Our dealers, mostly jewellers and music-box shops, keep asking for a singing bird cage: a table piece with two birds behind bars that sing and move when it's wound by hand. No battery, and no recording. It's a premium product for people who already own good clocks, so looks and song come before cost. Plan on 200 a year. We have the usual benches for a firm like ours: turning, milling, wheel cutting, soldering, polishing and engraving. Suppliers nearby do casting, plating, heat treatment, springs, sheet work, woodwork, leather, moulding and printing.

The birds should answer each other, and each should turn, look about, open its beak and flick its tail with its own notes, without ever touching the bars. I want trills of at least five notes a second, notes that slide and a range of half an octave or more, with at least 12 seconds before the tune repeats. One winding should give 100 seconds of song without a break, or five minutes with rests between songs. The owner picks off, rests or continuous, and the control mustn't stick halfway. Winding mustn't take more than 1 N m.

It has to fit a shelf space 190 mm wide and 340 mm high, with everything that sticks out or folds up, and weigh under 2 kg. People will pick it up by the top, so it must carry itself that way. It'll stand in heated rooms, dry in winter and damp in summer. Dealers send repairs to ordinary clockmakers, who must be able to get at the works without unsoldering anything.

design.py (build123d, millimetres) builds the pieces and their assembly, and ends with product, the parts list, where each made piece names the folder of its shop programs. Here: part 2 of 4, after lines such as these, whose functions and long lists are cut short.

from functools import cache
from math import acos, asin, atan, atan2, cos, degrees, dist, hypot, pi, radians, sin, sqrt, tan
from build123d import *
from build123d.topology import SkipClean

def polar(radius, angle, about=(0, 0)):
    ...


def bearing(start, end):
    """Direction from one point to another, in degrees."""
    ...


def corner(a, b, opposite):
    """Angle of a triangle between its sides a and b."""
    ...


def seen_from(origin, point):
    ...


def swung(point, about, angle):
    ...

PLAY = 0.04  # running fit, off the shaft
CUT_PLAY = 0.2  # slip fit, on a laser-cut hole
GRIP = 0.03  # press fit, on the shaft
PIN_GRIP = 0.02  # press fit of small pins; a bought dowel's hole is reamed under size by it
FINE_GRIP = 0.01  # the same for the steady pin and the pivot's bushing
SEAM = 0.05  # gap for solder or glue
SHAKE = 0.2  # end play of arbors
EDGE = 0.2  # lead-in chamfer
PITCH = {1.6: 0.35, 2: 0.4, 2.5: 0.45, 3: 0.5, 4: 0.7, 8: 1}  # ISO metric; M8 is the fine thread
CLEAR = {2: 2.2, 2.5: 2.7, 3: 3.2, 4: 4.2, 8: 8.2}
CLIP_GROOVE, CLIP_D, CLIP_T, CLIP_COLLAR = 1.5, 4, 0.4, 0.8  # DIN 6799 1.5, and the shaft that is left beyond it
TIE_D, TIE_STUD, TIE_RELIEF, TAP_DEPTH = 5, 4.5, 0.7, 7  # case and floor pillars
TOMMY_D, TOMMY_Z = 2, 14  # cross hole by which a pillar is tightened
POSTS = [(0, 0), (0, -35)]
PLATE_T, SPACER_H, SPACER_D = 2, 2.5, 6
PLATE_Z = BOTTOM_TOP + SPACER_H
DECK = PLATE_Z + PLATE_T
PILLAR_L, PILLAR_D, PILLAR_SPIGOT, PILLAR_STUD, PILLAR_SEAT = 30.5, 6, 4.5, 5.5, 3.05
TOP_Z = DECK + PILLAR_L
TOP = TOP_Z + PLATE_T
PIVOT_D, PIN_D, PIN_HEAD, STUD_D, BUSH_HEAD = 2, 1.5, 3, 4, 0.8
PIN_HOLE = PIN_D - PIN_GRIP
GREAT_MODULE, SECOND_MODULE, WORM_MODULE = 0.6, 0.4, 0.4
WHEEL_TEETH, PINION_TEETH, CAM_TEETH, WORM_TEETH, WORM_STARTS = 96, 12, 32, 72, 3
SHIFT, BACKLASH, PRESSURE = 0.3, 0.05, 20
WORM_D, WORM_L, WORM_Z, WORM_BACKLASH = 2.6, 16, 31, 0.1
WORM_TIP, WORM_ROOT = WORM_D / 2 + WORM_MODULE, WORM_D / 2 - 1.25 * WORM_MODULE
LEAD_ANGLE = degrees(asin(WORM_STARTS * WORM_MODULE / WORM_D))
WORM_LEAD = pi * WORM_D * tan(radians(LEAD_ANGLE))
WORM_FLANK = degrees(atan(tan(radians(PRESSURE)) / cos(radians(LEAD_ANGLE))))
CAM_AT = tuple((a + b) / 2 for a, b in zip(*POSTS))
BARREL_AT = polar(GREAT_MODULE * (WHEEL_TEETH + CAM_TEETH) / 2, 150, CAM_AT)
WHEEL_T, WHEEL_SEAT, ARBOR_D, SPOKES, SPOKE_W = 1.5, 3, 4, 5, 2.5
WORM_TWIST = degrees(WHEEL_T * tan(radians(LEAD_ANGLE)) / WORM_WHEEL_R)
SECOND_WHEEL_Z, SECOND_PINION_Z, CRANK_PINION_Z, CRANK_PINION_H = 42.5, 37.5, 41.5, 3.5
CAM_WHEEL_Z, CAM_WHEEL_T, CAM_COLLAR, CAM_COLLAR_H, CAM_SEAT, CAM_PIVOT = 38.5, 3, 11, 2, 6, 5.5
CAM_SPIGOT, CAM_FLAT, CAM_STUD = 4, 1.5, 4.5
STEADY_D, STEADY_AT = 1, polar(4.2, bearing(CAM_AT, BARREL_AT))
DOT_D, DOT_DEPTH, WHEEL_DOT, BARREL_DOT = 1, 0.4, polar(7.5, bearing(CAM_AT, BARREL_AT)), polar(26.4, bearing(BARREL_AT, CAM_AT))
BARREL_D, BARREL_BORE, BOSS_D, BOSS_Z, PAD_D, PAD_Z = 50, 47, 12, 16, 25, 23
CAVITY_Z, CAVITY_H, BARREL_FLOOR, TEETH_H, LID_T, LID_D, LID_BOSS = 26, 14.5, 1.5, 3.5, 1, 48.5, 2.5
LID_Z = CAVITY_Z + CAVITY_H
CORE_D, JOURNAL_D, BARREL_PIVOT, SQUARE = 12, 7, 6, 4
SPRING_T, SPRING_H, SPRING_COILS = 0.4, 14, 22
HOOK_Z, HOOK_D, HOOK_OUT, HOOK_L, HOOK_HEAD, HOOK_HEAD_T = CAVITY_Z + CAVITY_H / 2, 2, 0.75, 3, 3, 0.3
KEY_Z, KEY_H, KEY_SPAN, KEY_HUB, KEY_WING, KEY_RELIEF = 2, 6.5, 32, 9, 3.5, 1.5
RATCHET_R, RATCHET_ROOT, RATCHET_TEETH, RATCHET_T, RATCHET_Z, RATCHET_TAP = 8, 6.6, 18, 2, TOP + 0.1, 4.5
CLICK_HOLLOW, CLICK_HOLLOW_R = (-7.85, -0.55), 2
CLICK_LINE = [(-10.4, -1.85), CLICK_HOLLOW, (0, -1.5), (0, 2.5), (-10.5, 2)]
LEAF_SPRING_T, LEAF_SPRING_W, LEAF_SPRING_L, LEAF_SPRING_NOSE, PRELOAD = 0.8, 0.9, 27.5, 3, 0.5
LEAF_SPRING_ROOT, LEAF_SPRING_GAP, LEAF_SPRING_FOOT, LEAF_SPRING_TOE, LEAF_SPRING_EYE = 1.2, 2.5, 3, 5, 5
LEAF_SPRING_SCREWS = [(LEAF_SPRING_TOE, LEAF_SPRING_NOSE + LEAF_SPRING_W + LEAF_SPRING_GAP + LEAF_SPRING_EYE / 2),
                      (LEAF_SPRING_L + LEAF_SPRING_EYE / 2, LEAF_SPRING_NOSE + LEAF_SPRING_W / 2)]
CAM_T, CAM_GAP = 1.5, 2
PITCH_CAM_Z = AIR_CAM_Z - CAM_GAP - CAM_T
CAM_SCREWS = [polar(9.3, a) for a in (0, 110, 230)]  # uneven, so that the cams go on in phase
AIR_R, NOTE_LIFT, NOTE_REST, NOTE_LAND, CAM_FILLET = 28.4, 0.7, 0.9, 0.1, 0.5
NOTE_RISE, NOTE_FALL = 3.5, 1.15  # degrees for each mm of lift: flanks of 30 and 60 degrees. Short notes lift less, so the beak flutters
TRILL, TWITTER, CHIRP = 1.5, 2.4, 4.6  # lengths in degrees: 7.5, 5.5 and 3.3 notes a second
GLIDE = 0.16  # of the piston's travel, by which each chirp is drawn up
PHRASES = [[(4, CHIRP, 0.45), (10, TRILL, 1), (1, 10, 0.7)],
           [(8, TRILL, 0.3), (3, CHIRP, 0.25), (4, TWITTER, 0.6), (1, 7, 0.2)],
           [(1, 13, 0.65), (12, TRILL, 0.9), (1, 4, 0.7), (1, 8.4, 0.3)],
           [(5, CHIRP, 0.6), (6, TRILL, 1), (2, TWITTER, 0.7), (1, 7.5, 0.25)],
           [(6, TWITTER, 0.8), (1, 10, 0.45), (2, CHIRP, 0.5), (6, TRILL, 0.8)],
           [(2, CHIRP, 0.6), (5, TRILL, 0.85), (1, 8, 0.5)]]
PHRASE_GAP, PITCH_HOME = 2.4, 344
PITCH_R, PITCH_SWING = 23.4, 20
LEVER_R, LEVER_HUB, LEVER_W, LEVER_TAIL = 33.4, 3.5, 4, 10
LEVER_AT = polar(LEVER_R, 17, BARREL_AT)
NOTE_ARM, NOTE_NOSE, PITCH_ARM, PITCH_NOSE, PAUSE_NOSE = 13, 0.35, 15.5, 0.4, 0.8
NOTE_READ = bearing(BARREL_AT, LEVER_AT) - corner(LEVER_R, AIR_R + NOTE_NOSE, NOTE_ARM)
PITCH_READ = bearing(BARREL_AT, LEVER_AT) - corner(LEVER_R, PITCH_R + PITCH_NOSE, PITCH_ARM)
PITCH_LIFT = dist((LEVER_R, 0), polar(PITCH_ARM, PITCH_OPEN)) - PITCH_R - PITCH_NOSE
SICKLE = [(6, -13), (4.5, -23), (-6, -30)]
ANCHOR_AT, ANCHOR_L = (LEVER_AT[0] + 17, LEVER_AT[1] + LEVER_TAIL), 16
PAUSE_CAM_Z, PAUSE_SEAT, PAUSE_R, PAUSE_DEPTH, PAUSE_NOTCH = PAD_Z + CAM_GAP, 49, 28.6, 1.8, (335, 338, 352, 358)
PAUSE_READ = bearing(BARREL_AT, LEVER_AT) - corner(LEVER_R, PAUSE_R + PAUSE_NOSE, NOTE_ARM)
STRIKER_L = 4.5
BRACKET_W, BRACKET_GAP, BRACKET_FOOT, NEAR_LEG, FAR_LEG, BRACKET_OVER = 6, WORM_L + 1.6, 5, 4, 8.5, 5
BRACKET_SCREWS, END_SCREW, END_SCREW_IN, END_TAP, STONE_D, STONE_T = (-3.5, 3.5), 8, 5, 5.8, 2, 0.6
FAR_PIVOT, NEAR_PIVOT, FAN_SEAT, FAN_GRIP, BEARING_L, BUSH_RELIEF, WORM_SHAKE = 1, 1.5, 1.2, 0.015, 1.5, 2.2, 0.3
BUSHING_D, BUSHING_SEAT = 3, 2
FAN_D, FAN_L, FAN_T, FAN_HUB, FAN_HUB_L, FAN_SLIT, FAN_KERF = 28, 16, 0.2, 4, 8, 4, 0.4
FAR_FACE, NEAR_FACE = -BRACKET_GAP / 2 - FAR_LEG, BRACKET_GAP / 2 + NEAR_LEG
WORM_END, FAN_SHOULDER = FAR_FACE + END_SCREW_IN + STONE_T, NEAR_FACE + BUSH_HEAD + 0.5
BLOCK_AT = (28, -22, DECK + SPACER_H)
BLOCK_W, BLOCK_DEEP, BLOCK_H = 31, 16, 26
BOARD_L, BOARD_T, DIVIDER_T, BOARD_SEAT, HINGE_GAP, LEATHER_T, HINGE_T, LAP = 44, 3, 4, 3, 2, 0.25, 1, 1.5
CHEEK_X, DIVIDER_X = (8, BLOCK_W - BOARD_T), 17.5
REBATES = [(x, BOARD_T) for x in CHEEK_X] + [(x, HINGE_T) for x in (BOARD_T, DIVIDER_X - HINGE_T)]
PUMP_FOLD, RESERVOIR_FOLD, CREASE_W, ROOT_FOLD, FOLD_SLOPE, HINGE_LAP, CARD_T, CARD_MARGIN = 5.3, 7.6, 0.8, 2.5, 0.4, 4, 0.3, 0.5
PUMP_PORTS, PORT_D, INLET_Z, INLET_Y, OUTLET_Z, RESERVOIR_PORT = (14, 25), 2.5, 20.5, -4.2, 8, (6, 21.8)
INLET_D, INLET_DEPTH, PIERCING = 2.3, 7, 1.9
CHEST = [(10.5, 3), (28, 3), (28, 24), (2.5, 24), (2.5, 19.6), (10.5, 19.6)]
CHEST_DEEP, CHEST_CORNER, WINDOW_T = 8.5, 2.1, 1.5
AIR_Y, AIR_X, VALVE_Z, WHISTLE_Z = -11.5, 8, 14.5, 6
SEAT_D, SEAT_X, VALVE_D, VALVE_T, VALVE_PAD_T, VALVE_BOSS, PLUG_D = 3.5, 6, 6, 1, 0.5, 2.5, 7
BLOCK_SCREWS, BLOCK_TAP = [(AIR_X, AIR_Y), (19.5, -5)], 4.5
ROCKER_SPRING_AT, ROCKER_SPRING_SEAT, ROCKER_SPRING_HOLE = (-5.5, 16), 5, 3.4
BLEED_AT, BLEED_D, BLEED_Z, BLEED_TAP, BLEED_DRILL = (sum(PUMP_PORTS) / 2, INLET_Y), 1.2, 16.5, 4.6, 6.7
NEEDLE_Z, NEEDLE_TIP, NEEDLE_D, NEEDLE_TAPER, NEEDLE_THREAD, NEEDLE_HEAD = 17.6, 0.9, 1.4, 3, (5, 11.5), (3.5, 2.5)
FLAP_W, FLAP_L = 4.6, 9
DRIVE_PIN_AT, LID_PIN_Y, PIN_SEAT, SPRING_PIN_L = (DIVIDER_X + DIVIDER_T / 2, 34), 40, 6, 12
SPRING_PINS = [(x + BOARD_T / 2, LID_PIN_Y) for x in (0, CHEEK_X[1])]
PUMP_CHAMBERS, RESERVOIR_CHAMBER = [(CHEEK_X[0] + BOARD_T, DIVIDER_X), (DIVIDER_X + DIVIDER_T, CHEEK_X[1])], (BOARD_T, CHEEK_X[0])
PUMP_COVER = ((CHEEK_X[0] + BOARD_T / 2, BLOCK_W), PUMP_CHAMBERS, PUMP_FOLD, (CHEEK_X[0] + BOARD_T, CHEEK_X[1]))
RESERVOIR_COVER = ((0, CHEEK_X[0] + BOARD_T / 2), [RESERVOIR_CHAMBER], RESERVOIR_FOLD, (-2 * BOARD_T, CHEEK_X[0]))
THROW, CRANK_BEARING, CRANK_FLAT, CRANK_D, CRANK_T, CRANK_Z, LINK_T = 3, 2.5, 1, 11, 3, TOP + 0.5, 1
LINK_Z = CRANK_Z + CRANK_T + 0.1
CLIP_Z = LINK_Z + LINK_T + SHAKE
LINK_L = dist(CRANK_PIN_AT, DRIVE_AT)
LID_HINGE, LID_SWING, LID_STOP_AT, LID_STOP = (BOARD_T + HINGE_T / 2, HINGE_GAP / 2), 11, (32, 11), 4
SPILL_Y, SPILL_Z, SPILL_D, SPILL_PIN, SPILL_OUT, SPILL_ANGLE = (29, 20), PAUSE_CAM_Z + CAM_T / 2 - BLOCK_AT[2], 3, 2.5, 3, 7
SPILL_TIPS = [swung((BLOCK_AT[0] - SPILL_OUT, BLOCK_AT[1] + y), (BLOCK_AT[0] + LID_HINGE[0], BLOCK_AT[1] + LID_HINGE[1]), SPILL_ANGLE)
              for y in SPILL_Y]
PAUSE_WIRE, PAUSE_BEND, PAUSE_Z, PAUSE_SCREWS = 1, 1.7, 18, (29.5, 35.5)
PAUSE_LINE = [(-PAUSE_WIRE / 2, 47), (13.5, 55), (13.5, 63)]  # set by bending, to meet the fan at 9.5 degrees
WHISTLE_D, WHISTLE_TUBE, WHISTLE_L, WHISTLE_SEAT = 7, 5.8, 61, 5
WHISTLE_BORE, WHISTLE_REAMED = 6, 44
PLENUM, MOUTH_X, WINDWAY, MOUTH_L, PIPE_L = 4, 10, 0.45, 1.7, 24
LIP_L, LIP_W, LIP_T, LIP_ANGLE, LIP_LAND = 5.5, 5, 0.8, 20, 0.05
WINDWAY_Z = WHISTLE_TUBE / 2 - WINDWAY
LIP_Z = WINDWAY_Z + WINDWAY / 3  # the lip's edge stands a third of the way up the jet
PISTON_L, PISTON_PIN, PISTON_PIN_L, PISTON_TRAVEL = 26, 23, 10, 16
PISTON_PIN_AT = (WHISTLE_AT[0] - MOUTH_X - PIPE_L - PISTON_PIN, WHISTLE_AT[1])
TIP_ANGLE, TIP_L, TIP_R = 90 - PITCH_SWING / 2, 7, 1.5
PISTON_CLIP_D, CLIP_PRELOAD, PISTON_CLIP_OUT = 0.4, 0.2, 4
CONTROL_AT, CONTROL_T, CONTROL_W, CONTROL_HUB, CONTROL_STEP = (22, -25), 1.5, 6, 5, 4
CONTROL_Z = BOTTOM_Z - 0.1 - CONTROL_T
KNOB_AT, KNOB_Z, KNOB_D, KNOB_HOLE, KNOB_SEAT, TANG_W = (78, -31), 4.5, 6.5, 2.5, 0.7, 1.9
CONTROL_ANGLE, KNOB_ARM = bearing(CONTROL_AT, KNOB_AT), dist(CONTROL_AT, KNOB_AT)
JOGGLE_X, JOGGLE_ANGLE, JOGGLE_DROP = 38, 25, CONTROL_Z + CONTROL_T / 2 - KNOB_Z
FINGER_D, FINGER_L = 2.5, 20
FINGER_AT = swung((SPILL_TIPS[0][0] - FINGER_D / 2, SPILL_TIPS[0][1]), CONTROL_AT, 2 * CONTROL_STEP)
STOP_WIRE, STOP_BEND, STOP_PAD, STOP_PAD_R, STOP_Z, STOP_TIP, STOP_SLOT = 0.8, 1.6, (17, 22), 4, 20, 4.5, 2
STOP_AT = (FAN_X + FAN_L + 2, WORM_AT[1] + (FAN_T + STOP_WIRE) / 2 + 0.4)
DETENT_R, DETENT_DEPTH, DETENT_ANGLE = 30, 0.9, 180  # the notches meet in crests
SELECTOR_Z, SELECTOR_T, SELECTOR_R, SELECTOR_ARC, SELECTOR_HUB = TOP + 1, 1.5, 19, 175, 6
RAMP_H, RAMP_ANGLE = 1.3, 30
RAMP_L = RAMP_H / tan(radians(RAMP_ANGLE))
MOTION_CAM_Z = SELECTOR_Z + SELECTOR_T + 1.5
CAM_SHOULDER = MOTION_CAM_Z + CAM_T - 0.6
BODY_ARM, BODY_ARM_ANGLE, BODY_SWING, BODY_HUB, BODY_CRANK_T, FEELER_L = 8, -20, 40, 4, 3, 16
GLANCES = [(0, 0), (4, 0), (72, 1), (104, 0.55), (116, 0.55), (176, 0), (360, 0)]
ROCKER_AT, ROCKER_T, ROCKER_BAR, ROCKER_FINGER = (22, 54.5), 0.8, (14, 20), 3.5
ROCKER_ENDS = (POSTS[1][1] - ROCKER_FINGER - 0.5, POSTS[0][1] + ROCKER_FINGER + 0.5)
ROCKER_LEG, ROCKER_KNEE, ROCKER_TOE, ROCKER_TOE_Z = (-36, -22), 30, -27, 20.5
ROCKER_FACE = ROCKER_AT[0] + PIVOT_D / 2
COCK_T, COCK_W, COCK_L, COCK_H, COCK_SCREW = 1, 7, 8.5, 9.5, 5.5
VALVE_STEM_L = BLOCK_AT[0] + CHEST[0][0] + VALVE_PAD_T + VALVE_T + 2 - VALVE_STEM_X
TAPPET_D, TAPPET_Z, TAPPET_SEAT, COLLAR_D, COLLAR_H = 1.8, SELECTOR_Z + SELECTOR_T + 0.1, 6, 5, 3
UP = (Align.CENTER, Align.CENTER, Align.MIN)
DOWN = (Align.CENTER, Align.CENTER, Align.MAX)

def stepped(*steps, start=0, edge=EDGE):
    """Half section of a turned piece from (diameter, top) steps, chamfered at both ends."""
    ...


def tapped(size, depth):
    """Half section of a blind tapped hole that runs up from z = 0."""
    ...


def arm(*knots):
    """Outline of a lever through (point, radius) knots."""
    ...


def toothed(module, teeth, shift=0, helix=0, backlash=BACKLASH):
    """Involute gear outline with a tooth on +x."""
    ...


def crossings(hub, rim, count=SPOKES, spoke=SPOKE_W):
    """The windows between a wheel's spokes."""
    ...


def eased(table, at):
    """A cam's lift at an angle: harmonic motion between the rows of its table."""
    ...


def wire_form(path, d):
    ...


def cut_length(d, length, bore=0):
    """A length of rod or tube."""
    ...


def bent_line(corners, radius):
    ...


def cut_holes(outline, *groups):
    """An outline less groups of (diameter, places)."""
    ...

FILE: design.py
def make_plate_pillar():
    """The spigot stops short, so that the screw draws the plate against the shoulder."""
    top = PLATE_T + PILLAR_L
    with BuildPart() as pillar:
        revolve(stepped((PILLAR_SPIGOT + GRIP, PLATE_T), (PILLAR_D, top), (3, top + PILLAR_STUD), start=0.1, edge=0.3), Axis.Z)
        revolve(Pos(0, 0, 0.1) * tapped(3, TAP_DEPTH), Axis.Z, mode=Mode.SUBTRACT)
    return pillar.part


def sleeve(d, height, bore):
    with BuildPart() as ring:
        revolve(stepped((d, height), edge=0.1), Axis.Z)
        Hole(bore / 2)
    return ring.part


def make_spacer():
    return sleeve(SPACER_D, SPACER_H, CLEAR[3])


def pivot_bush(length):
    """A flanged sleeve on which a lever turns; its screw clamps it to the plate."""
    with BuildPart() as bush:
        revolve(stepped((STUD_D - PLAY, length), (STUD_D + 2, length + BUSH_HEAD), edge=0.1), Axis.Z)
        Hole(CLEAR[2] / 2)
    return bush.part


# ---- Barrel and winding

def make_barrel():
    with BuildPart() as barrel:
        revolve(stepped((BOSS_D - PLAY, PAD_Z), (PAD_D, CAVITY_Z - BARREL_FLOOR), (PAUSE_SEAT - 2 * SEAM, PAUSE_CAM_Z + CAM_T),
                        (BARREL_D, LID_Z), start=BOSS_Z), Axis.Z)
        extrude(Plane.XY.offset(LID_Z + LID_T) * toothed(GREAT_MODULE, WHEEL_TEETH, -SHIFT), -TEETH_H)
        with Locations((0, 0, LID_Z + LID_T)):
            CounterBoreHole(BARREL_BORE / 2, LID_D / 2, LID_T, CAVITY_H + LID_T)
        Hole(JOURNAL_D / 2)
        with Locations(*[(*at, CAVITY_Z) for at in CAM_SCREWS]):
            Hole(1, CAVITY_Z - PAD_Z)
        with Locations(Plane((BARREL_D / 2, 0, HOOK_Z), z_dir=(1, 0, 0))):
            Hole(HOOK_D / 2, 3)
        with Locations((*BARREL_DOT, LID_Z + LID_T)):
            Hole(DOT_D / 2, DOT_DEPTH)
    return barrel.part


def make_barrel_lid():
    with BuildPart() as lid:
        revolve(stepped((LID_D + 2 * GRIP, LID_T), (BOSS_D - 2, LID_BOSS)), Axis.Z)
        Hole(JOURNAL_D / 2)
    return lid.part


def make_barrel_arbor():
    with BuildPart() as arbor:
        revolve(stepped((4, KEY_Z + KEY_H), (BARREL_PIVOT - PLAY, DECK), (JOURNAL_D - PLAY, CAVITY_Z + 0.1), (CORE_D, LID_Z),
                        (JOURNAL_D - PLAY, TOP_Z - SHAKE), (BARREL_PIVOT - PLAY, RATCHET_Z + RATCHET_T), start=KEY_Z + 0.5, edge=0.3),
                Axis.Z)
        with BuildSketch(Plane.XY.offset(RATCHET_Z)):
            Circle(BARREL_PIVOT)
            Rectangle(SQUARE - PLAY, SQUARE - PLAY, mode=Mode.SUBTRACT)
        extrude(amount=RATCHET_T, mode=Mode.SUBTRACT)
        revolve(Pos(0, 0, RATCHET_Z + RATCHET_T) * Rot(180, 0, 0) * tapped(2, RATCHET_TAP), Axis.Z, mode=Mode.SUBTRACT)
        with Locations(Plane((CORE_D / 2, 0, HOOK_Z), z_dir=(1, 0, 0))):
            Hole(HOOK_D / 2, HOOK_L - HOOK_OUT)
    return arbor.part


def make_hook():
    """Its head keeps the mainspring's eye from pulling off."""
    with BuildPart() as hook:
        revolve(stepped((HOOK_D + PIN_GRIP, -HOOK_HEAD_T), (HOOK_HEAD, 0), start=-HOOK_L, edge=0.1), Axis.Z)
    return hook.part


def make_mainspring():
    first, last = CORE_D / 2 + SPRING_T / 2, BARREL_BORE / 2 - SPRING_T / 2
    step = (last - first) / (2 * SPRING_COILS)
    with BuildPart() as spring:
        with BuildSketch():
            with BuildLine():
                CenterArc((0, 0), first, 40, -40)
                for k in range(2 * SPRING_COILS):
                    side = -1 if k % 2 else 1
                    CenterArc((-side * step / 2, 0), first + step * (k + 0.5), 180 * k, -180)
                CenterArc((0, 0), last, 0, -12)
                offset(amount=SPRING_T / 2 - 0.01, side=Side.BOTH, kind=Kind.INTERSECTION)
            make_face()
        extrude(amount=SPRING_H / 2, both=True)
        for radius in (first, last):
            with Locations((radius, 0, 0)):
                Cylinder(HOOK_D / 2 + 0.05, 2.5 * SPRING_T, rotation=(0, 90, 0), mode=Mode.SUBTRACT)
    return spring.part


def make_key():
    with BuildPart() as key:
        with BuildSketch():
            Circle(KEY_HUB / 2)
            SlotOverall(KEY_SPAN, KEY_WING)
            fillet(vertices().filter_by(lambda v: 1 < abs(v.X) < KEY_HUB), 4)
        extrude(amount=KEY_H)
        with Locations((0, 0, KEY_H)):
            CounterBoreHole(2, CLEAR[4] / 2, KEY_RELIEF)
    return key.part


def make_ratchet():
    with BuildPart() as ratchet:
        with BuildSketch():
            step = 360 / RATCHET_TEETH
            Polygon(*[polar(r, step * k + a) for k in range(RATCHET_TEETH)
                      for r, a in ((RATCHET_R, 0), (RATCHET_R, 2), (RATCHET_ROOT, step - 5), (RATCHET_ROOT, step))], align=None)
            Rectangle(SQUARE + CUT_PLAY, SQUARE + CUT_PLAY, mode=Mode.SUBTRACT)
        extrude(amount=RATCHET_T)
    return ratchet.part


def make_click():
    with BuildPart() as click:
        with BuildSketch() as outline:
            Circle(LEVER_HUB)
            Polygon(*CLICK_LINE, align=None)
            fillet(outline.vertices().sort_by_distance((*CLICK_HOLLOW, 0))[0], CLICK_HOLLOW_R)
            Circle(STUD_D / 2, mode=Mode.SUBTRACT)
        extrude(amount=CAM_T)
    return click.part


def make_click_bush():
    return pivot_bush(CAM_T + 0.3)


def make_leaf_spring():
    """For the click and the detent: the nose is at the origin and presses toward -y. The foot runs back beside the blade, so that
    its screws stand far apart and fix the preload."""
    low, high, root, end = LEAF_SPRING_NOSE, LEAF_SPRING_NOSE + LEAF_SPRING_W, LEAF_SPRING_L, LEAF_SPRING_L + LEAF_SPRING_EYE
    toe, heel = LEAF_SPRING_TOE, low - LEAF_SPRING_GAP
    inner, outer = high + LEAF_SPRING_GAP, high + LEAF_SPRING_GAP + LEAF_SPRING_FOOT
    with BuildPart() as spring:
        with BuildSketch():
            Polygon((-1.3, high), (-1.3, 1.2), (-0.15, 0), (0.15, 0), (1.3, 1.2), (1.3, low), (root, low), (root, heel), (end, heel),
                    (end, outer), (toe, outer), (toe, inner), (root, inner), (root, high), align=None)
            fillet(vertices().filter_by_position(Axis.X, root, end), LEAF_SPRING_ROOT)
            with Locations(*LEAF_SPRING_SCREWS):
                Circle(LEAF_SPRING_EYE / 2)
                Circle(CLEAR[2] / 2, mode=Mode.SUBTRACT)
        extrude(amount=LEAF_SPRING_T)
    return spring.part


# ---- Train and governor

def make_second_arbor():
    with BuildPart() as arbor:
        revolve(stepped((PIVOT_D - PLAY, DECK), (ARBOR_D, SECOND_WHEEL_Z), (WHEEL_SEAT + GRIP, TOP_Z - SHAKE), (PIVOT_D - PLAY, TOP),
                        start=PLATE_Z), Axis.Z)
        extrude(Plane.XY.offset(SECOND_PINION_Z) * toothed(GREAT_MODULE, PINION_TEETH, SHIFT), SECOND_WHEEL_Z - SECOND_PINION_Z)
    return arbor.part


def make_second_wheel():
    with BuildPart() as wheel:
        extrude(toothed(SECOND_MODULE, WHEEL_TEETH, -SHIFT), WHEEL_T)
        extrude(crossings(5, 15.5), WHEEL_T, mode=Mode.SUBTRACT)
        Hole(WHEEL_SEAT / 2)
    return wheel.part


def make_crank_arbor():
    with BuildPart() as arbor:
        revolve(stepped((PIVOT_D - PLAY, DECK), (WHEEL_SEAT - 0.2, WORM_Z - 2), (WHEEL_SEAT + GRIP, WORM_Z + WHEEL_T / 2),
                        (ARBOR_D - 0.2, TOP_Z - SHAKE), (CRANK_BEARING - PLAY, CRANK_Z + CRANK_T), start=PLATE_Z), Axis.Z)
        with Locations((CRANK_FLAT, 0, CRANK_Z)):
            Box(1, CRANK_BEARING, CRANK_T, align=(Align.MIN, Align.CENTER, Align.MIN), mode=Mode.SUBTRACT)
        extrude(Plane.XY.offset(CRANK_PINION_Z) * toothed(SECOND_MODULE, PINION_TEETH, SHIFT), CRANK_PINION_H)
    return arbor.part


def make_worm_wheel():
    teeth = toothed(WORM_MODULE, WORM_TEETH, helix=LEAD_ANGLE, backlash=WORM_BACKLASH)
    with BuildPart() as wheel:
        add(Solid.extrude_linear_with_rotation(teeth.face(), (0, 0, 0), (0, 0, WHEEL_T), WORM_TWIST))
        extrude(crossings(4.5, 13.5), WHEEL_T, mode=Mode.SUBTRACT)
        Hole(WHEEL_SEAT / 2)
    return wheel.part


def worm_gap(radius):
    """Width of the worm's groove at a radius."""
    return WORM_LEAD / WORM_STARTS / 2 + (2 * radius - WORM_D) * tan(radians(WORM_FLANK))


def worm_arbor(stock=0):
    """The worm before it is threaded: domed pivot, body, journal and the fan's seat, with stock on them for grinding."""
    far, near, seat = [d / 2 + stock for d in (FAR_PIVOT - PLAY, NEAR_PIVOT - PLAY, FAN_SEAT + FAN_GRIP)]
    body, end = WORM_L / 2, FAN_SHOULDER + FAN_HUB_L - FAN_SLIT - SHAKE
    with BuildPart() as arbor:
        with BuildSketch(Plane.XZ):
            with BuildLine():
                dome = CenterArc((0, WORM_END + far), far, -90, 90)
                Polyline(dome @ 1, (far, -body), (WORM_TIP, -body), (WORM_TIP, body), (near, body), (near, FAN_SHOULDER),
                         (seat, FAN_SHOULDER), (seat, end - EDGE), (seat - EDGE, end), (0, end), dome @ 0)
            make_face()
        revolve(axis=Axis.Z)
    return arbor.part


def make_worm():
    """Right hand, three starts, in one piece with its arbor; hardened and polished."""
    with BuildPart() as groove:
        with BuildSketch(Plane.XZ):
            Polygon(*[(r, side * worm_gap(r) / 2) for side in (-1, 1) for r in (WORM_ROOT, WORM_TIP + 0.1)[::-side]], align=None)
        sweep(path=Edge.make_helix(WORM_LEAD, WORM_LEAD, WORM_D / 2), is_frenet=True)
    with BuildPart() as worm:
        add(worm_arbor().rotate(Axis.Z, 45))
        for k in range(-3 * WORM_STARTS, 3 * WORM_STARTS):
            with Locations((0, 0, k * WORM_LEAD / WORM_STARTS)):
                add(groove.part, mode=Mode.SUBTRACT)
    return worm.part


def make_cam_arbor():
    """The cams are clamped on the shoulder at the top of its journal."""
    with BuildPart() as arbor:
        revolve(stepped((PIVOT_D - PLAY, DECK), (ARBOR_D, CAM_WHEEL_Z - CAM_COLLAR_H), (CAM_COLLAR, CAM_WHEEL_Z),
                        (CAM_SEAT + GRIP, TOP_Z - SHAKE), (CAM_PIVOT - PLAY, SELECTOR_Z), (CAM_SPIGOT - PLAY, CAM_SHOULDER),
                        (3, CAM_SHOULDER + CAM_STUD), start=PLATE_Z), Axis.Z)
        with Locations((CAM_FLAT, 0, SELECTOR_Z)):
            Box(CAM_SPIGOT, CAM_SPIGOT, CAM_SHOULDER - SELECTOR_Z, align=(Align.MIN, Align.CENTER, Align.MIN), mode=Mode.SUBTRACT)
        with Locations((*STEADY_AT, CAM_WHEEL_Z)):
            Hole((STEADY_D - FINE_GRIP) / 2, CAM_COLLAR_H)
    return arbor.part


def on_cam_wheel(point):
    return swung(point, (0, 0), -CAM_MESH)


def make_cam_wheel():
    with BuildPart() as wheel:
        extrude(toothed(GREAT_MODULE, CAM_TEETH, SHIFT), CAM_WHEEL_T)
        Hole(CAM_SEAT / 2)
        with Locations(on_cam_wheel(STEADY_AT)):
            Hole((STEADY_D + SEAM) / 2)
        with Locations((*on_cam_wheel(WHEEL_DOT), CAM_WHEEL_T)):
            Hole(DOT_D / 2, DOT_DEPTH)
    return wheel.part


def make_governor_bracket():
    """A U that stands on its back: x along the worm, y up."""
    far, near, gap, top = FAR_FACE, NEAR_FACE, BRACKET_GAP / 2, BRACKET_OVER
    low = DECK - WORM_Z
    with BuildPart() as bracket:
        with BuildSketch():
            Polygon((far, low), (near, low), (near, top), (gap, top), (gap, low + BRACKET_FOOT), (-gap, low + BRACKET_FOOT), (-gap, top),
                    (far, top), align=None)
            fillet(vertices().filter_by(lambda v: v.Y == low + BRACKET_FOOT), 3.2)
        extrude(amount=BRACKET_W / 2, both=True)
        with Locations(Plane((near, 0, 0), z_dir=(1, 0, 0))):
            Hole(STUD_D / 2, NEAR_LEG)
        with Locations(Plane((-gap, 0, 0), z_dir=(1, 0, 0))):
            Hole((BUSHING_D - FINE_GRIP) / 2, BUSHING_SEAT)
        revolve(Plane.YZ.offset(far).location * tapped(3, END_TAP), Axis.X, mode=Mode.SUBTRACT)
        with Locations(Plane((near - NEAR_LEG / 2, top, 0), z_dir=(0, 1, 0))):
            Hole(1, top)
        with Locations(*[Plane((x, low, 0), z_dir=(0, -1, 0)) for x in BRACKET_SCREWS]):
            Hole(1, BRACKET_FOOT + 2)
    return bracket.part


def make_worm_bush():
    """The fan's bearing, relieved to a short land; its seat is wide enough to pass the worm."""
    nose, top = WORM_L / 2 + WORM_SHAKE, NEAR_FACE + BUSH_HEAD
    with BuildPart() as bush:
        revolve(stepped((STUD_D - PLAY / 2, NEAR_FACE), (STUD_D + 1, top), start=nose, edge=0.1), Axis.Z)
        with Locations(Plane((0, 0, nose), z_dir=(0, 0, -1))):
            CounterBoreHole(NEAR_PIVOT / 2, BUSH_RELIEF / 2, top - nose - BEARING_L)
    return bush.part


def make_fan_hub():
    with BuildPart() as hub:
        revolve(stepped((FAN_HUB, FAN_HUB_L)), Axis.Z)
        Hole(FAN_SEAT / 2)
        with Locations((0, 0, FAN_HUB_L)):
            Box(2 * FAN_HUB, FAN_KERF, FAN_SLIT, align=DOWN, mode=Mode.SUBTRACT)
    return hub.part


def make_fan():
    with BuildPart() as fan:
        with BuildSketch():
            Polygon(*[(x, side * y) for side in (-1, 1) for x, y in ((0, 6), (4, FAN_D / 2), (FAN_L, FAN_D / 2))[::-side]], align=None)
            fillet(vertices(), 2)
            Rectangle(FAN_HUB_L - FAN_SLIT, FAN_HUB + 0.4, align=(Align.MIN, Align.CENTER), mode=Mode.SUBTRACT)
        extrude(amount=FAN_T)
    return fan.part


# ---- Song cams and levers

def notes():
    """Start and end of each note in degrees of the barrel, and the pitch at its start and at the next note's."""
    pitch = 0
    for k, phrase in enumerate(PHRASES):
        at = 360 / len(PHRASES) * k + PHRASE_GAP
        for count, length, goal in phrase:
            step = (goal - pitch) / count
            for n in range(count):
                yield at, at + length, pitch + n * step, pitch + (n + 1) * step
                at += length + NOTE_REST
            pitch = goal


def song_cam(outline):
    with BuildPart() as cam:
        extrude(cut_holes(outline, (BOSS_D, [(0, 0)]), (CLEAR[2], CAM_SCREWS)), CAM_T)
        extrude(crossings(PAD_D / 2, PITCH_R - 3, spoke=4), CAM_T, mode=Mode.SUBTRACT)
    return cam.part


def notched(rim, radius):
    """A cam's outline through (radius, angle) corners, clockwise: dwells are arcs, flanks straight, and hollows rounded."""
    spans = list(zip(rim, rim[1:] + rim[:1]))
    slopes = [degrees(atan2(next_r - r, r * radians((a - b) % 360))) for (r, a), (next_r, b) in spans]
    hollows = [polar(*rim[k]) for k in range(len(rim)) if slopes[k] - slopes[k - 1] > 20]
    with BuildSketch() as outline:
        with BuildLine():
            for (r, a), (next_r, b) in spans:
                if r == next_r:
                    ThreePointArc(polar(r, a), polar(r, a - (a - b) % 360 / 2), polar(r, b))
                else:
                    Line(polar(r, a), polar(next_r, b))
        make_face()
        fillet(vertices().filter_by(lambda v: min(dist((v.X, v.Y), hollow) for hollow in hollows) < 0.001), radius)
    return outline.sketch


def make_air_cam():
    rim = []
    for start, end, *_ in notes():
        lift = min(NOTE_LIFT, (end - start - NOTE_LAND) / (NOTE_RISE + NOTE_FALL))
        rim += [(AIR_R, start), (AIR_R + lift, start + lift * NOTE_RISE), (AIR_R + lift, end - lift * NOTE_FALL), (AIR_R, end)]
    return song_cam(notched([(r, NOTE_READ - at) for r, at in rim], CAM_FILLET))


def make_pause_cam():
    """A ring on the barrel's wall, soldered on with its notch over the air cam's silence."""
    low = PAUSE_R - PAUSE_DEPTH
    outline = notched([(r, PAUSE_READ - at) for r, at in zip((PAUSE_R, low, low, PAUSE_R), PAUSE_NOTCH)], 2 * CAM_FILLET)
    with BuildPart() as cam:
        extrude(cut_holes(outline, (PAUSE_SEAT, [(0, 0)])), CAM_T)
    return cam.part


def make_pitch_cam():
    """Each corner lies where the lever's nose stands at that lift."""
    tune = []
    for start, end, pitch, following in notes():
        tune += [(pitch, start)] + [(following + GLIDE, end - NOTE_REST)] * (abs(end - start - CHIRP) < 0.01)
    tune += [(following, end), (0, PITCH_HOME)]
    rim = [(PITCH_R + PITCH_LIFT * pitch, at) for pitch, at in tune]
    read = lambda r: bearing(BARREL_AT, LEVER_AT) - corner(LEVER_R, r + PITCH_NOSE, PITCH_ARM)
    return song_cam(notched([(r, read(r) - at) for r, at in rim], CAM_FILLET))


def make_cam_spacer():
    with BuildPart() as spacer:
        with BuildSketch() as disc:
            Circle(PAD_D / 2)
        extrude(cut_holes(disc.sketch, (BOSS_D + 0.2, [(0, 0)]), (CLEAR[2], CAM_SCREWS)), CAM_GAP)
    return spacer.part


def on_cam(radius, angle):
    """A point round the barrel, seen from the song levers' pivot."""
    return seen_from(LEVER_AT, polar(radius, angle, BARREL_AT))


def lever_outline(nose, nose_r, read, *beyond):
    knee = on_cam(LEVER_R, read)
    with BuildSketch() as outline:
        add(arm(((0, LEVER_TAIL), LEVER_W / 2), ((0, 0), LEVER_HUB), (knee, LEVER_W / 2), *beyond))
        add(arm((knee, LEVER_W / 2 - 0.2), (on_cam(nose + nose_r, read), nose_r)))
    return cut_holes(outline.sketch, (STUD_D, [(0, 0)]), (PIN_D, [(0, LEVER_TAIL)]))


def make_note_lever():
    tip = seen_from(LEVER_AT, (ROCKER_FACE - PIN_D, (ROCKER_TOE + ROCKER_LEG[1]) / 2 - 0.5))
    with BuildPart() as lever:
        extrude(lever_outline(AIR_R, NOTE_NOSE, NOTE_READ, (tip, PIN_D)), CAM_T)
    return lever.part


def make_pitch_lever():
    """Its end is a straight edge that bears on the piston's pin."""
    tip = [seen_from(LEVER_AT, by_piston_pin(along, PIN_D / 2 + TIP_R)) for along in (-0.6, TIP_L / 2, TIP_L)]
    with BuildPart() as lever:
        with BuildSketch():
            add(lever_outline(PITCH_R, PITCH_NOSE, PITCH_READ, *[(seen_from(LEVER_AT, at), LEVER_W / 2) for at in SICKLE],
                              (tip[1], TIP_R - 0.1)))
            add(arm((tip[0], TIP_R), (tip[2], TIP_R)))
        extrude(amount=CAM_T)
    return lever.part


def make_pause_lever():
    """Its end is a straight edge that bears on the second spill pin."""
    x, y = seen_from(LEVER_AT, SPILL_TIPS[1])
    with BuildPart() as lever:
        with BuildSketch():
            add(lever_outline(PAUSE_R, PAUSE_NOSE, PAUSE_READ, ((x - TIP_R, y + 1), TIP_R - 0.1)))
            add(arm(((x - TIP_R, y - 1), TIP_R), ((x - TIP_R, y - 1 + STRIKER_L), TIP_R)))
        extrude(amount=CAM_T)
    return lever.part


def by_piston_pin(along, across):
    return polar(across, TIP_ANGLE - 90, polar(along, TIP_ANGLE, PISTON_PIN_AT))


def piston_clip_line():
    near, far = PIN_D / 2 + TIP_R, CLIP_PRELOAD - (PIN_D + PISTON_CLIP_D) / 2
    with BuildLine() as line:
        leg = Line((TIP_L, -near), (-PISTON_CLIP_OUT, -near))
        bow = JernArc(leg @ 1, leg % 1, (near - far) / 2, -180)
        Line(bow @ 1, (TIP_L, -far))
    return line.wire()

def make_piston_clip():
    """A hairpin spring that holds the piston's pin against the lever without play."""
    return wire_form(piston_clip_line(), PISTON_CLIP_D)


def make_lever_bush():
    return pivot_bush(PAUSE_CAM_Z + CAM_T + 0.1 - DECK)


def make_lever_seat():
    return sleeve(2 * LEVER_HUB - 1, PITCH_CAM_Z - DECK, STUD_D + 0.1)


def make_lever_spacer():
    return sleeve(2 * LEVER_HUB - 1, CAM_GAP - SHAKE / 2, STUD_D + 0.1)


# ---- Bellows and whistle

def chest_outline():
    with BuildSketch() as outline:
        Polygon(*CHEST, align=None)
        fillet(vertices().filter_by(lambda v: dist((v.X, v.Y), CHEST[-1]) > 0.1), CHEST_CORNER)
    return outline.sketch


def make_valve_block():
    """Root of the bellows and wind chest: both pumps blow into the chest, which is open to the reservoir."""
    front = lambda x, z: Plane((x, 0, z), z_dir=(0, 1, 0))
    left = lambda y, z: Plane((0, y, z), z_dir=(-1, 0, 0))
    with BuildPart() as block:
        Box(BLOCK_W, BLOCK_DEEP, BLOCK_H, align=(Align.MIN, Align.MAX, Align.MIN))
        for x, width in REBATES:
            with Locations((x, 0, 0)):
                Box(width, BOARD_SEAT, BLOCK_H, align=(Align.MIN, Align.MAX, Align.MIN), mode=Mode.SUBTRACT)
        extrude(Plane.XZ.offset(BLOCK_DEEP) * chest_outline(), -CHEST_DEEP, mode=Mode.SUBTRACT)
        with Locations(*[front(x, OUTLET_Z) for x in PUMP_PORTS], front(*RESERVOIR_PORT)):
            Hole(PORT_D / 2, BLOCK_DEEP - CHEST_DEEP)
        with Locations(*[front(x, INLET_Z) for x in PUMP_PORTS]):
            Hole(INLET_D / 2, -INLET_Y)
        with Locations(*[(x, INLET_Y, BLOCK_H) for x in PUMP_PORTS]):
            Hole(PORT_D / 2, INLET_DEPTH)
        with Locations(Plane((BLOCK_W, AIR_Y, VALVE_Z), z_dir=(1, 0, 0))):
            CounterBoreHole(SEAT_D / 2, PLUG_D / 2, BLOCK_W - CHEST[1][0], BLOCK_W - SEAT_X)
        with Locations(left(AIR_Y, VALVE_Z)):
            Hole(PIN_D / 2 + SEAM, SEAT_X + 1)
        with Locations(left(AIR_Y, WHISTLE_Z)):
            CounterBoreHole(SEAT_D / 2, (WHISTLE_D + SEAM) / 2, WHISTLE_SEAT, AIR_X)
        with Locations(left(*ROCKER_SPRING_AT)):
            Hole(ROCKER_SPRING_HOLE / 2, ROCKER_SPRING_SEAT)
        with Locations((*BLEED_AT, BLOCK_H)):  # the bleed: from the chest, past the needle, to an inlet
            Hole(1, BLEED_TAP)
            CounterBoreHole(BLEED_D / 2, 1 - PITCH[2] / 2, BLEED_DRILL, BLOCK_H - BLEED_Z)
        with Locations(Plane((BLEED_AT[0], CHEST_DEEP - BLOCK_DEEP, BLEED_Z), z_dir=(0, -1, 0))):
            Hole(BLEED_D / 2, BLOCK_DEEP - CHEST_DEEP + INLET_Y + BLEED_D / 4)
        with Locations(Plane((BLOCK_W, INLET_Y, INLET_Z), z_dir=(1, 0, 0))):
            Hole(BLEED_D / 2, BLOCK_W - BLEED_AT[0])
        for at, depth in zip(BLOCK_SCREWS, (VALVE_Z, TAP_DEPTH)):  # the first screw also stops the air way
            with Locations(at):
                Cylinder(PORT_D / 2, depth, align=UP, mode=Mode.SUBTRACT)
                Cylinder(1.5, BLOCK_TAP, align=UP, mode=Mode.SUBTRACT)
    return block.part


def make_bleed_needle():
    """Sets the length of the pause; it is turned by a pin through its head, and locked by a nut."""
    (low, high), (head, height) = NEEDLE_THREAD, NEEDLE_HEAD
    with BuildPart() as needle:
        Cone(NEEDLE_TIP / 2, NEEDLE_D / 2, NEEDLE_TAPER, align=UP)
        with Locations((0, 0, NEEDLE_TAPER)):
            Cylinder(NEEDLE_D / 2, low - NEEDLE_TAPER, align=UP)
        revolve(stepped((2, high), (head, high + height), start=low), Axis.Z)
        with Locations(Plane.YZ * Pos(0, high + height / 2)):
            Hole(TOMMY_D / 4)
    return needle.part


def make_chest_window():
    with BuildPart() as window:
        Box(BLOCK_W, BLOCK_H, WINDOW_T, align=Align.MIN)
    return window.part


def board(thickness, start, *holes):
    """A bellows board: x along it from the block's face, y up; holes as (plane, diameter, depth)."""
    with BuildPart() as plank:
        with Locations((start, 0, 0)):
            Box(BOARD_L - start, BLOCK_H, thickness, align=Align.MIN)
        for plane, d, depth in holes:
            with Locations(plane):
                Hole(d / 2, depth)
    return plank.part


def edge_hole(along, thickness):
    return Plane((along, BLOCK_H, thickness / 2), z_dir=(0, 1, 0)), PIN_D + SEAM, PIN_SEAT


def make_inner_cheek():
    return board(BOARD_T, -BOARD_SEAT)


def make_outer_cheek():
    return board(BOARD_T, -BOARD_SEAT, edge_hole(LID_PIN_Y, BOARD_T))


def make_divider():
    return board(DIVIDER_T, HINGE_GAP, edge_hole(DRIVE_PIN_AT[1], DIVIDER_T))


def lid_holes():
    return [edge_hole(LID_PIN_Y, BOARD_T), *[(Plane((y, SPILL_Z, BOARD_T)), SPILL_D, BOARD_T) for y in SPILL_Y],
            *[(Plane((y, PAUSE_Z, BOARD_T)), CLEAR[2], BOARD_T) for y in PAUSE_SCREWS]]


def make_reservoir_lid():
    return board(BOARD_T, HINGE_GAP, *lid_holes())


def make_lid_stop():
    with BuildPart() as stop:
        Box(LID_STOP, LID_STOP, CHEEK_X[0] - BOARD_T, align=Align.MIN)
    return stop.part


def make_hinge():
    """Full height in the block's slot; its tongue passes under the cover's cross fold."""
    side = [(0, 0), (BOARD_SEAT, 0), (BOARD_SEAT, ROOT_FOLD), (BOARD_SEAT + HINGE_GAP, ROOT_FOLD),
            (BOARD_SEAT + HINGE_GAP + HINGE_LAP, ROOT_FOLD + HINGE_LAP * FOLD_SLOPE)]
    with BuildPart() as hinge:
        with BuildSketch():
            Polygon(*side, *[(x, BLOCK_H - y) for x, y in side[::-1]], align=None)
        extrude(amount=HINGE_T)
    return hinge.part


def crease(chamber, fold, skin):
    """How deep the sides of a pleat would meet, on the outside of so thick a skin."""
    half = (chamber[1] - chamber[0]) / 2
    return fold - skin * hypot(half, fold) / half


def pleat(chamber, fold, skin):
    """The blunt V of a pleat: x across the bellows, y inward from the boards' edges."""
    middle, apex, spread = sum(chamber) / 2, crease(chamber, fold, skin), (chamber[1] - chamber[0]) / 2 / fold
    depths = (-2 * LEATHER_T, fold - CREASE_W / 2 / spread - skin)
    with BuildSketch() as vee:
        Polygon(*[(middle + side * spread * (apex - depth), depth) for side in (1, -1) for depth in depths[::side]], align=None)
    return vee.sketch


def folded(span, chambers, fold, hinge, skin=0, start=-LAP):
    """The bellows' bulk across span, with a pleat round each chamber and a cross fold over the hinge; skin grows it by the leather."""
    with BuildSketch(Plane.YZ) as root:  # the pleats rise to the cross fold, to clear the ports
        floor = ROOT_FOLD - skin
        Polygon((skin, -1), (BOARD_L + 1, -1), (BOARD_L + 1, floor + (BOARD_L + 1 - HINGE_GAP) * FOLD_SLOPE), (HINGE_GAP, floor),
                (skin, floor), align=None)
    vees = [pleat(chamber, fold, skin) for chamber in chambers]
    with BuildPart() as folds:
        for vee in vees:
            extrude(Plane.XZ * vee, BOARD_L + 1, dir=(0, 1, 0))
        extrude(root.sketch, BLOCK_W, dir=(1, 0, 0), mode=Mode.INTERSECT)
        with Locations((hinge[0] + skin, skin, -1)):
            Box(hinge[1] - hinge[0] - 2 * skin, HINGE_GAP - 2 * skin, floor + 1, align=Align.MIN)
        mirror(about=Plane.XY.offset(BLOCK_H / 2))
    with BuildPart() as bulk:
        with Locations((span[0], start, -skin)):
            Box(span[1] - span[0], BOARD_L - start + skin, BLOCK_H + 2 * skin, align=Align.MIN)
        add(folds.part, mode=Mode.SUBTRACT)
        for vee in vees:
            extrude(Plane((0, BOARD_L, -1), x_dir=(1, 0, 0), z_dir=(0, 0, -1)) * vee, BLOCK_H + 2, dir=(0, 0, 1), mode=Mode.SUBTRACT)
    return bulk.part


def leather_cover(sizes, *holes):
    outside, inside = folded(*sizes, LEATHER_T), folded(*sizes)
    with BuildPart() as cover:
        add(outside)
        add(inside, mode=Mode.SUBTRACT)
        with Locations(*holes):
            Hole(PIERCING / 2, 1)
    return cover.part


def make_pump_leather():
    return leather_cover(PUMP_COVER, *[(*at, BLOCK_H + LEATHER_T) for at in (DRIVE_PIN_AT, SPRING_PINS[1])])


def make_reservoir_leather():
    return leather_cover(RESERVOIR_COVER, (*SPRING_PINS[0], BLOCK_H + LEATHER_T))


def rib_sizes(chamber, fold, end):
    """Half the angle, the width of each wing and the length of a rib, for the side of a chamber or for its end."""
    angle = degrees(atan2((chamber[1] - chamber[0]) / 2, fold))
    room = BLOCK_H - 2 * fold if end else BOARD_L - fold - HINGE_GAP - (fold - ROOT_FOLD) / FOLD_SLOPE
    return angle, crease(chamber, fold, LEATHER_T) / cos(radians(angle)) - CARD_MARGIN, round(room - 2 * CARD_MARGIN)


def rib(angle, wing, length):
    """A creased card that is glued into a pleat, so that the air can't blow it out. It opens toward +y."""
    with BuildPart() as card:
        with BuildSketch():
            with BuildLine():
                FilletPolyline(polar(wing, 90 + angle), (0, 0), polar(wing, 90 - angle), radius=2 * CARD_T)
                offset(amount=CARD_T, side=Side.LEFT)
            make_face()
        extrude(amount=length, dir=(0, 0, 1))
    return card.part


def make_pump_rib():
    return rib(*rib_sizes(PUMP_CHAMBERS[0], PUMP_FOLD, False))


def make_pump_end_rib():
    return rib(*rib_sizes(PUMP_CHAMBERS[0], PUMP_FOLD, True))


def make_reservoir_rib():
    return rib(*rib_sizes(RESERVOIR_CHAMBER, RESERVOIR_FOLD, False))


def make_reservoir_end_rib():
    return rib(*rib_sizes(RESERVOIR_CHAMBER, RESERVOIR_FOLD, True))


def rib_places(chamber, fold):
    """In the block's frame: below, above, and at the end."""
    x, depth = sum(chamber) / 2, crease(chamber, fold, LEATHER_T)
    side = Plane((x, BOARD_L - fold - CARD_MARGIN, depth), x_dir=(-1, 0, 0), z_dir=(0, -1, 0)).location
    return side, side * Pos(0, 2 * depth - BLOCK_H) * Rot(0, 0, 180), Pos(x, BOARD_L - depth, fold + CARD_MARGIN)


def make_flap():
    """Glued by its tail; the round end lies over the port."""
    with BuildPart() as flap:
        extrude(arm(((0, 0), FLAP_W / 2), ((FLAP_L - FLAP_W, 0), FLAP_W / 2)), LEATHER_T)
    return flap.part


def make_spill_pin():
    """Glued to a flap; the air leaves round it."""
    return cut_length(SPILL_PIN, BOARD_T + SPILL_OUT)


def pause_line():
    """A hairpin that lies on the lid under two screws, and a crank that reaches for the fan."""
    x, low, high = PAUSE_LINE[0][0], PAUSE_Z - PAUSE_BEND, PAUSE_Z + PAUSE_BEND
    bow = PAUSE_SCREWS[0]
    with BuildLine() as line:
        Line((x, PAUSE_SCREWS[1] + 3, low), (x, bow, low))
        ThreePointArc((x, bow, low), (x, bow - PAUSE_BEND, PAUSE_Z), (x, bow, high))
        FilletPolyline((x, bow, high), *[(*at, high) for at in PAUSE_LINE], radius=3)
    return line.wire()


def make_pause_wire():
    return wire_form(pause_line(), PAUSE_WIRE)


def make_valve_stem():
    return cut_length(PIN_D, VALVE_STEM_L)


def make_valve():
    with BuildPart() as valve:
        revolve(stepped((VALVE_D, VALVE_T), (VALVE_BOSS, VALVE_T + 2), edge=0.1), Axis.Z)
        Hole((PIN_D + SEAM) / 2)
    return valve.part


def make_valve_pad():
    with BuildPart() as pad:
        Cylinder(VALVE_D / 2, VALVE_PAD_T, align=UP)
        Hole((PIN_D + SEAM) / 2)
    return pad.part


def make_valve_plug():
    wall = BLOCK_W - CHEST[1][0]
    with BuildPart() as plug:
        revolve(stepped((VALVE_BOSS, 0), (PLUG_D - SEAM, wall), start=-3), Axis.Z)
    return plug.part


def piston_slot():
    """It runs out at the tube's end, so that the piston can be drawn with its pin."""
    start = MOUTH_X + PIPE_L + PISTON_PIN - PISTON_TRAVEL - 0.3
    with BuildSketch() as slot:
        with Locations(((start + WHISTLE_L + 1) / 2, 0)):
            SlotCenterToCenter(WHISTLE_L + 1 - start, PIN_D + 0.1)
    return slot.sketch


def make_whistle():
    """Along x from the inlet; the mouth is on +z, and the slot for the piston's pin on +y."""
    r = WHISTLE_D / 2
    with BuildPart() as whistle:
        with BuildSketch(Plane.YZ):
            Circle(r)
            Circle(WHISTLE_TUBE / 2, mode=Mode.SUBTRACT)
        extrude(amount=WHISTLE_L)
        with Locations(Plane.YZ.offset(WHISTLE_L)):
            Hole(WHISTLE_BORE / 2, WHISTLE_REAMED)
        with Locations((MOUTH_X, 0, LIP_Z)):
            Box(MOUTH_L + LIP_L, WHISTLE_D, r, align=(Align.MIN, Align.CENTER, Align.MIN), mode=Mode.SUBTRACT)
        extrude(Plane.XZ * piston_slot(), -r, mode=Mode.SUBTRACT)
    return whistle.part


def make_lip():
    """A bevelled plate on the whistle's flat: its straight edge splits the whole width of the jet."""
    with BuildPart() as lip:
        with BuildSketch(Plane.XZ):
            Polygon((0, 0), (LIP_L, 0), (LIP_L, LIP_T), ((LIP_T - LIP_LAND) / tan(radians(LIP_ANGLE)), LIP_T), (0, LIP_LAND), align=None)
        extrude(amount=LIP_W / 2, both=True)
    return lip.part


def make_fipple():
    """The whistle's plug, flush with the mouth; its flat is the windway. It stops short of the inlet, which leaves a plenum."""
    with BuildPart() as fipple:
        Cylinder((WHISTLE_TUBE - SEAM) / 2, MOUTH_X - PLENUM, align=UP)
        with Locations((WINDWAY_Z, 0, 0)):
            Box(1, WHISTLE_BORE, MOUTH_X, align=(Align.MIN, Align.CENTER, Align.MIN), mode=Mode.SUBTRACT)
    return fipple.part


def make_piston():
    with BuildPart() as piston:
        revolve(stepped((WHISTLE_BORE - PLAY, PISTON_L)), Axis.Z)
        with Locations((0, 0, PISTON_PIN)):
            Cylinder(PIN_HOLE / 2, 2 * WHISTLE_BORE, rotation=(90, 0, 0), mode=Mode.SUBTRACT)
    return piston.part


def make_crank():
    """A set screw holds it on the arbor's flat, so that the top plate can come off."""
    with BuildPart() as crank:
        Cylinder(CRANK_D / 2, CRANK_T, align=UP)
        Hole(CRANK_BEARING / 2)
        with Locations((THROW, 0)):
            Hole(PIVOT_D / 2)
        with Locations(Plane((*polar(CRANK_D / 2, CRANK_SCREW), CRANK_T / 2), z_dir=(*polar(1, CRANK_SCREW), 0))):
            Hole(1, CRANK_D / 2)
    return crank.part


def link_pin(start, *steps, grooved=True):
    """A pin whose top is the link's journal, with the groove for its clip."""
    groove = CLIP_T + SEAM
    head = [(CLIP_GROOVE, CLIP_Z + groove)] * grooved + [(PIVOT_D - PLAY, CLIP_Z + groove + CLIP_COLLAR)]
    with BuildPart() as pin:
        revolve(stepped(*steps, *[(PIVOT_D - PLAY, CLIP_Z)] * grooved, *head, start=start), Axis.Z)
    return pin.part


def make_crank_pin(grooved=True):
    return link_pin(CRANK_Z, (PIVOT_D + PIN_GRIP, CRANK_Z + CRANK_T), grooved=grooved)


def make_drive_pin(grooved=True):
    top = BLOCK_AT[2] + BLOCK_H
    return link_pin(top - PIN_SEAT, (PIN_D, top + LEATHER_T), (PIN_HEAD, LINK_Z - 0.1), grooved=grooved)


def make_link():
    ends = [(0, 0), (LINK_L, 0)]
    with BuildPart() as link:
        extrude(cut_holes(arm(*[(at, 2.5) for at in ends]), (PIVOT_D, ends)), LINK_T)
    return link.part


def headed_pin(length):
    """Its head keeps a spring's hook on."""
    with BuildPart() as pin:
        revolve(stepped((PIN_D, length - 1), (PIN_HEAD, length)), Axis.Z)
    return pin.part


def make_spring_pin():
    return headed_pin(SPRING_PIN_L)


def make_spring_anchor():
    return headed_pin(ANCHOR_L)


# ---- Control

def on_control(point):
    """A point of the plan, in the control lever's own frame."""
    return polar(dist(CONTROL_AT, point), bearing(CONTROL_AT, point) - CONTROL_ANGLE)


def control_outline(stretch=0):
    """The lever from above; stretch lengthens the knob's arm by what the joggle takes."""
    far, near = on_control(STOP_PAD), on_control(FINGER_AT)
    tail, end = DETENT_ANGLE - CONTROL_ANGLE, KNOB_ARM + stretch
    with BuildSketch() as outline:
        add(arm((far, STOP_PAD_R), (near, CONTROL_W / 2), ((0, 0), CONTROL_HUB)))
        side = [(0, CONTROL_HUB), (JOGGLE_X, CONTROL_HUB), (end - 8, CONTROL_W / 2), (end - 3.3, TANG_W / 2), (end + 0.5, TANG_W / 2)]
        Polygon(*[(x, -y) for x, y in side], *side[::-1], align=None)
        with BuildLine():
            edges = polar(DETENT_R, tail - CONTROL_STEP - 1), polar(DETENT_R, tail + 3 * CONTROL_STEP + 1)
            Polyline(edges[0], polar(3, tail - 90), polar(3, tail + 90), edges[1])
            RadiusArc(*edges, -DETENT_R)
        make_face()
        with PolarLocations(DETENT_R - DETENT_DEPTH, 3, tail, 3 * CONTROL_STEP):
            Polygon((0, -0.15), (1, -1.15), (1, 1.15), (0, 0.15), align=None, mode=Mode.SUBTRACT)
    return cut_holes(outline.sketch, (STUD_D, [(0, 0)]), (PIVOT_D, [near]))


def make_control_lever():
    run = JOGGLE_DROP / tan(radians(JOGGLE_ANGLE))
    side = bent_line([(-KNOB_ARM, 0), (JOGGLE_X, 0), (JOGGLE_X + run, -JOGGLE_DROP), (2 * KNOB_ARM, -JOGGLE_DROP)], 1.5 * CONTROL_T)
    with BuildPart() as lever:
        with BuildSketch(Plane.XZ):
            add(Face(side.offset_2d(CONTROL_T / 2)))
        extrude(amount=2 * KNOB_ARM, both=True)
        extrude(control_outline(), 2 * JOGGLE_DROP, both=True, mode=Mode.INTERSECT)
    return lever.part


def make_control_bush():
    return pivot_bush(CONTROL_T + 0.2)


def make_finger():
    with BuildPart() as finger:
        revolve(stepped((PIVOT_D + GRIP, CONTROL_T), (FINGER_D, FINGER_L)), Axis.Z)
    return finger.part


def stop_line():
    """Soldered by its foot under the lever. Its tip points at the fan between the blades; should it meet one end on, it yields."""
    run, z = bearing(STOP_PAD, STOP_AT), CONTROL_Z - STOP_WIRE / 2
    heel = polar(STOP_PAD_R - 2, run + 180, STOP_PAD)
    return bent_line([(*polar(STOP_PAD_R - 0.5, run - 90, heel), z), (*heel, z), (*STOP_AT, z), (*STOP_AT, STOP_Z),
                      (STOP_AT[0] - STOP_TIP, STOP_AT[1], STOP_Z)], STOP_BEND)


def make_stop_wire():
    return wire_form(stop_line(), STOP_WIRE)


def make_knob():
    with BuildPart() as knob:
        Sphere(KNOB_D / 2)
        with Locations((0, 0, KNOB_D / 2)):
            Hole(KNOB_HOLE / 2, KNOB_D / 2 + KNOB_SEAT)
    return knob.part


# ---- Bird cams and rocker

def keyed(outline):
    """A cam's outline with the hole for the cam arbor's flat."""
    with BuildSketch() as hole:
        Circle(CAM_SPIGOT / 2 + 0.02)
        with Locations((CAM_FLAT + 0.04, 0)):
            Rectangle(CAM_SPIGOT, CAM_SPIGOT, align=(Align.MIN, Align.CENTER), mode=Mode.SUBTRACT)
    return outline - hole.sketch


def make_selector():
    """Its half disc passes under the rod of the bird that is silent; the ramp on its leading edge lifts a rod that is still down."""
    lead = Plane((0, 0, 0), x_dir=(*polar(1, -SELECTOR_ARC / 2 - 90), 0), z_dir=(*polar(1, -SELECTOR_ARC / 2), 0))
    with BuildSketch() as outline:
        with BuildLine():
            ahead = degrees(asin(RAMP_L / SELECTOR_R))
            rim = CenterArc((0, 0), SELECTOR_R, -SELECTOR_ARC / 2 - ahead, SELECTOR_ARC + ahead)
            Polyline(rim @ 1, (0, 0), lead.x_dir * RAMP_L, rim @ 0)
        make_face()
        Circle(SELECTOR_HUB)
    with BuildPart() as selector:
        extrude(keyed(outline.sketch), SELECTOR_T, dir=(0, 0, 1))
        with BuildSketch(lead.offset(2 * SELECTOR_HUB)):
            Polygon((0, -SELECTOR_T), (RAMP_L, RAMP_H - SELECTOR_T), (RAMP_L, -SELECTOR_T), align=None)
        extrude(amount=SELECTOR_R, dir=lead.z_dir, mode=Mode.SUBTRACT)
        with Locations(lead.from_local_coords((RAMP_L, RAMP_H - SELECTOR_T, 2 * SELECTOR_HUB))):
            Cone(0, RAMP_L, RAMP_H, align=UP, mode=Mode.SUBTRACT)
    return selector.part


def make_cam_washer():
    return sleeve(8, MOTION_CAM_Z - SELECTOR_Z - SELECTOR_T, CAM_SPIGOT + 0.1)


def make_motion_cam():
    """Turns one bird in each half turn; the rim lies a pin's radius inside the path of the feeler."""
    def feeler(at):
        pin = polar(BODY_ARM, BODY_ARM_ANGLE - BODY_SWING * eased(GLANCES, at), seen_from(CAM_AT, POSTS[0]))
        return Vector(pin).rotate(Axis.Z, at)

    rim = [feeler(at) + (feeler(at + 0.1) - feeler(at - 0.1)).normalized().rotate(Axis.Z, 90) * PIN_D / 2 for at in range(0, 360, 4)]
    with BuildSketch() as outline:
        with BuildLine():
            Spline(*rim, periodic=True)
        make_face()
    with BuildPart() as cam:
        extrude(keyed(outline.sketch), CAM_T)
    return cam.part


def rocker_arms():
    """The rocker's level part: a bar with a forked finger under each bird's collar."""
    x = ROCKER_AT[0]
    with BuildSketch() as outline:
        Polygon(*[(ROCKER_BAR[i] - x, ROCKER_ENDS[j]) for i, j in ((0, 0), (1, 0), (1, 1), (0, 1))], align=None)
        Polygon((ROCKER_BAR[0] - x, ROCKER_LEG[0]), (0, ROCKER_LEG[0]), (0, ROCKER_LEG[1]), (ROCKER_BAR[0] - x, ROCKER_LEG[1]), align=None)
        for (_, y), end in zip(POSTS[::-1], ROCKER_ENDS):
            with Locations((-x - 1.5, (y + end) / 2 + (end - y) / 16)):
                Rectangle(ROCKER_BAR[0] + 2, ROCKER_FINGER, align=(Align.MIN, Align.CENTER))
            with Locations((-x - 1.5, y)):
                Rectangle(5, COLLAR_D, align=(Align.MIN, Align.CENTER))
                SlotCenterToCenter(3.4, TAPPET_D + 0.5, mode=Mode.SUBTRACT)
    return outline.sketch


def rocker_leg():
    """The leg as (across, down from the arbor)."""
    knee, toe = ROCKER_AT[1] - ROCKER_KNEE, ROCKER_AT[1] - ROCKER_TOE_Z
    return [(ROCKER_LEG[0], 0), (ROCKER_LEG[1], 0), (ROCKER_LEG[1], toe), (ROCKER_TOE, toe), (ROCKER_TOE, knee), (ROCKER_LEG[0], knee)]


def make_rocker():
    r = PIVOT_D / 2
    with BuildPart() as rocker:
        extrude(Plane.XY.offset(r) * rocker_arms(), ROCKER_T)
        with BuildSketch(Plane.XZ.offset(-ROCKER_LEG[0])):
            Circle(r + ROCKER_T)
            Circle(r, mode=Mode.SUBTRACT)
            Rectangle(2 * PIVOT_D, 2 * PIVOT_D, align=Align.MIN, mode=Mode.INTERSECT)
        extrude(amount=ROCKER_LEG[0] - ROCKER_LEG[1])
        with BuildSketch(Plane.YZ.offset(r)):
            Polygon(*[(y, -down) for y, down in rocker_leg()[::-1]], align=None)
        extrude(amount=ROCKER_T)
    return rocker.part


def make_rocker_arbor():
    return cut_length(PIVOT_D, ROCKER_ENDS[1] - ROCKER_ENDS[0] + 2 * (SHAKE + COCK_T + 0.3))
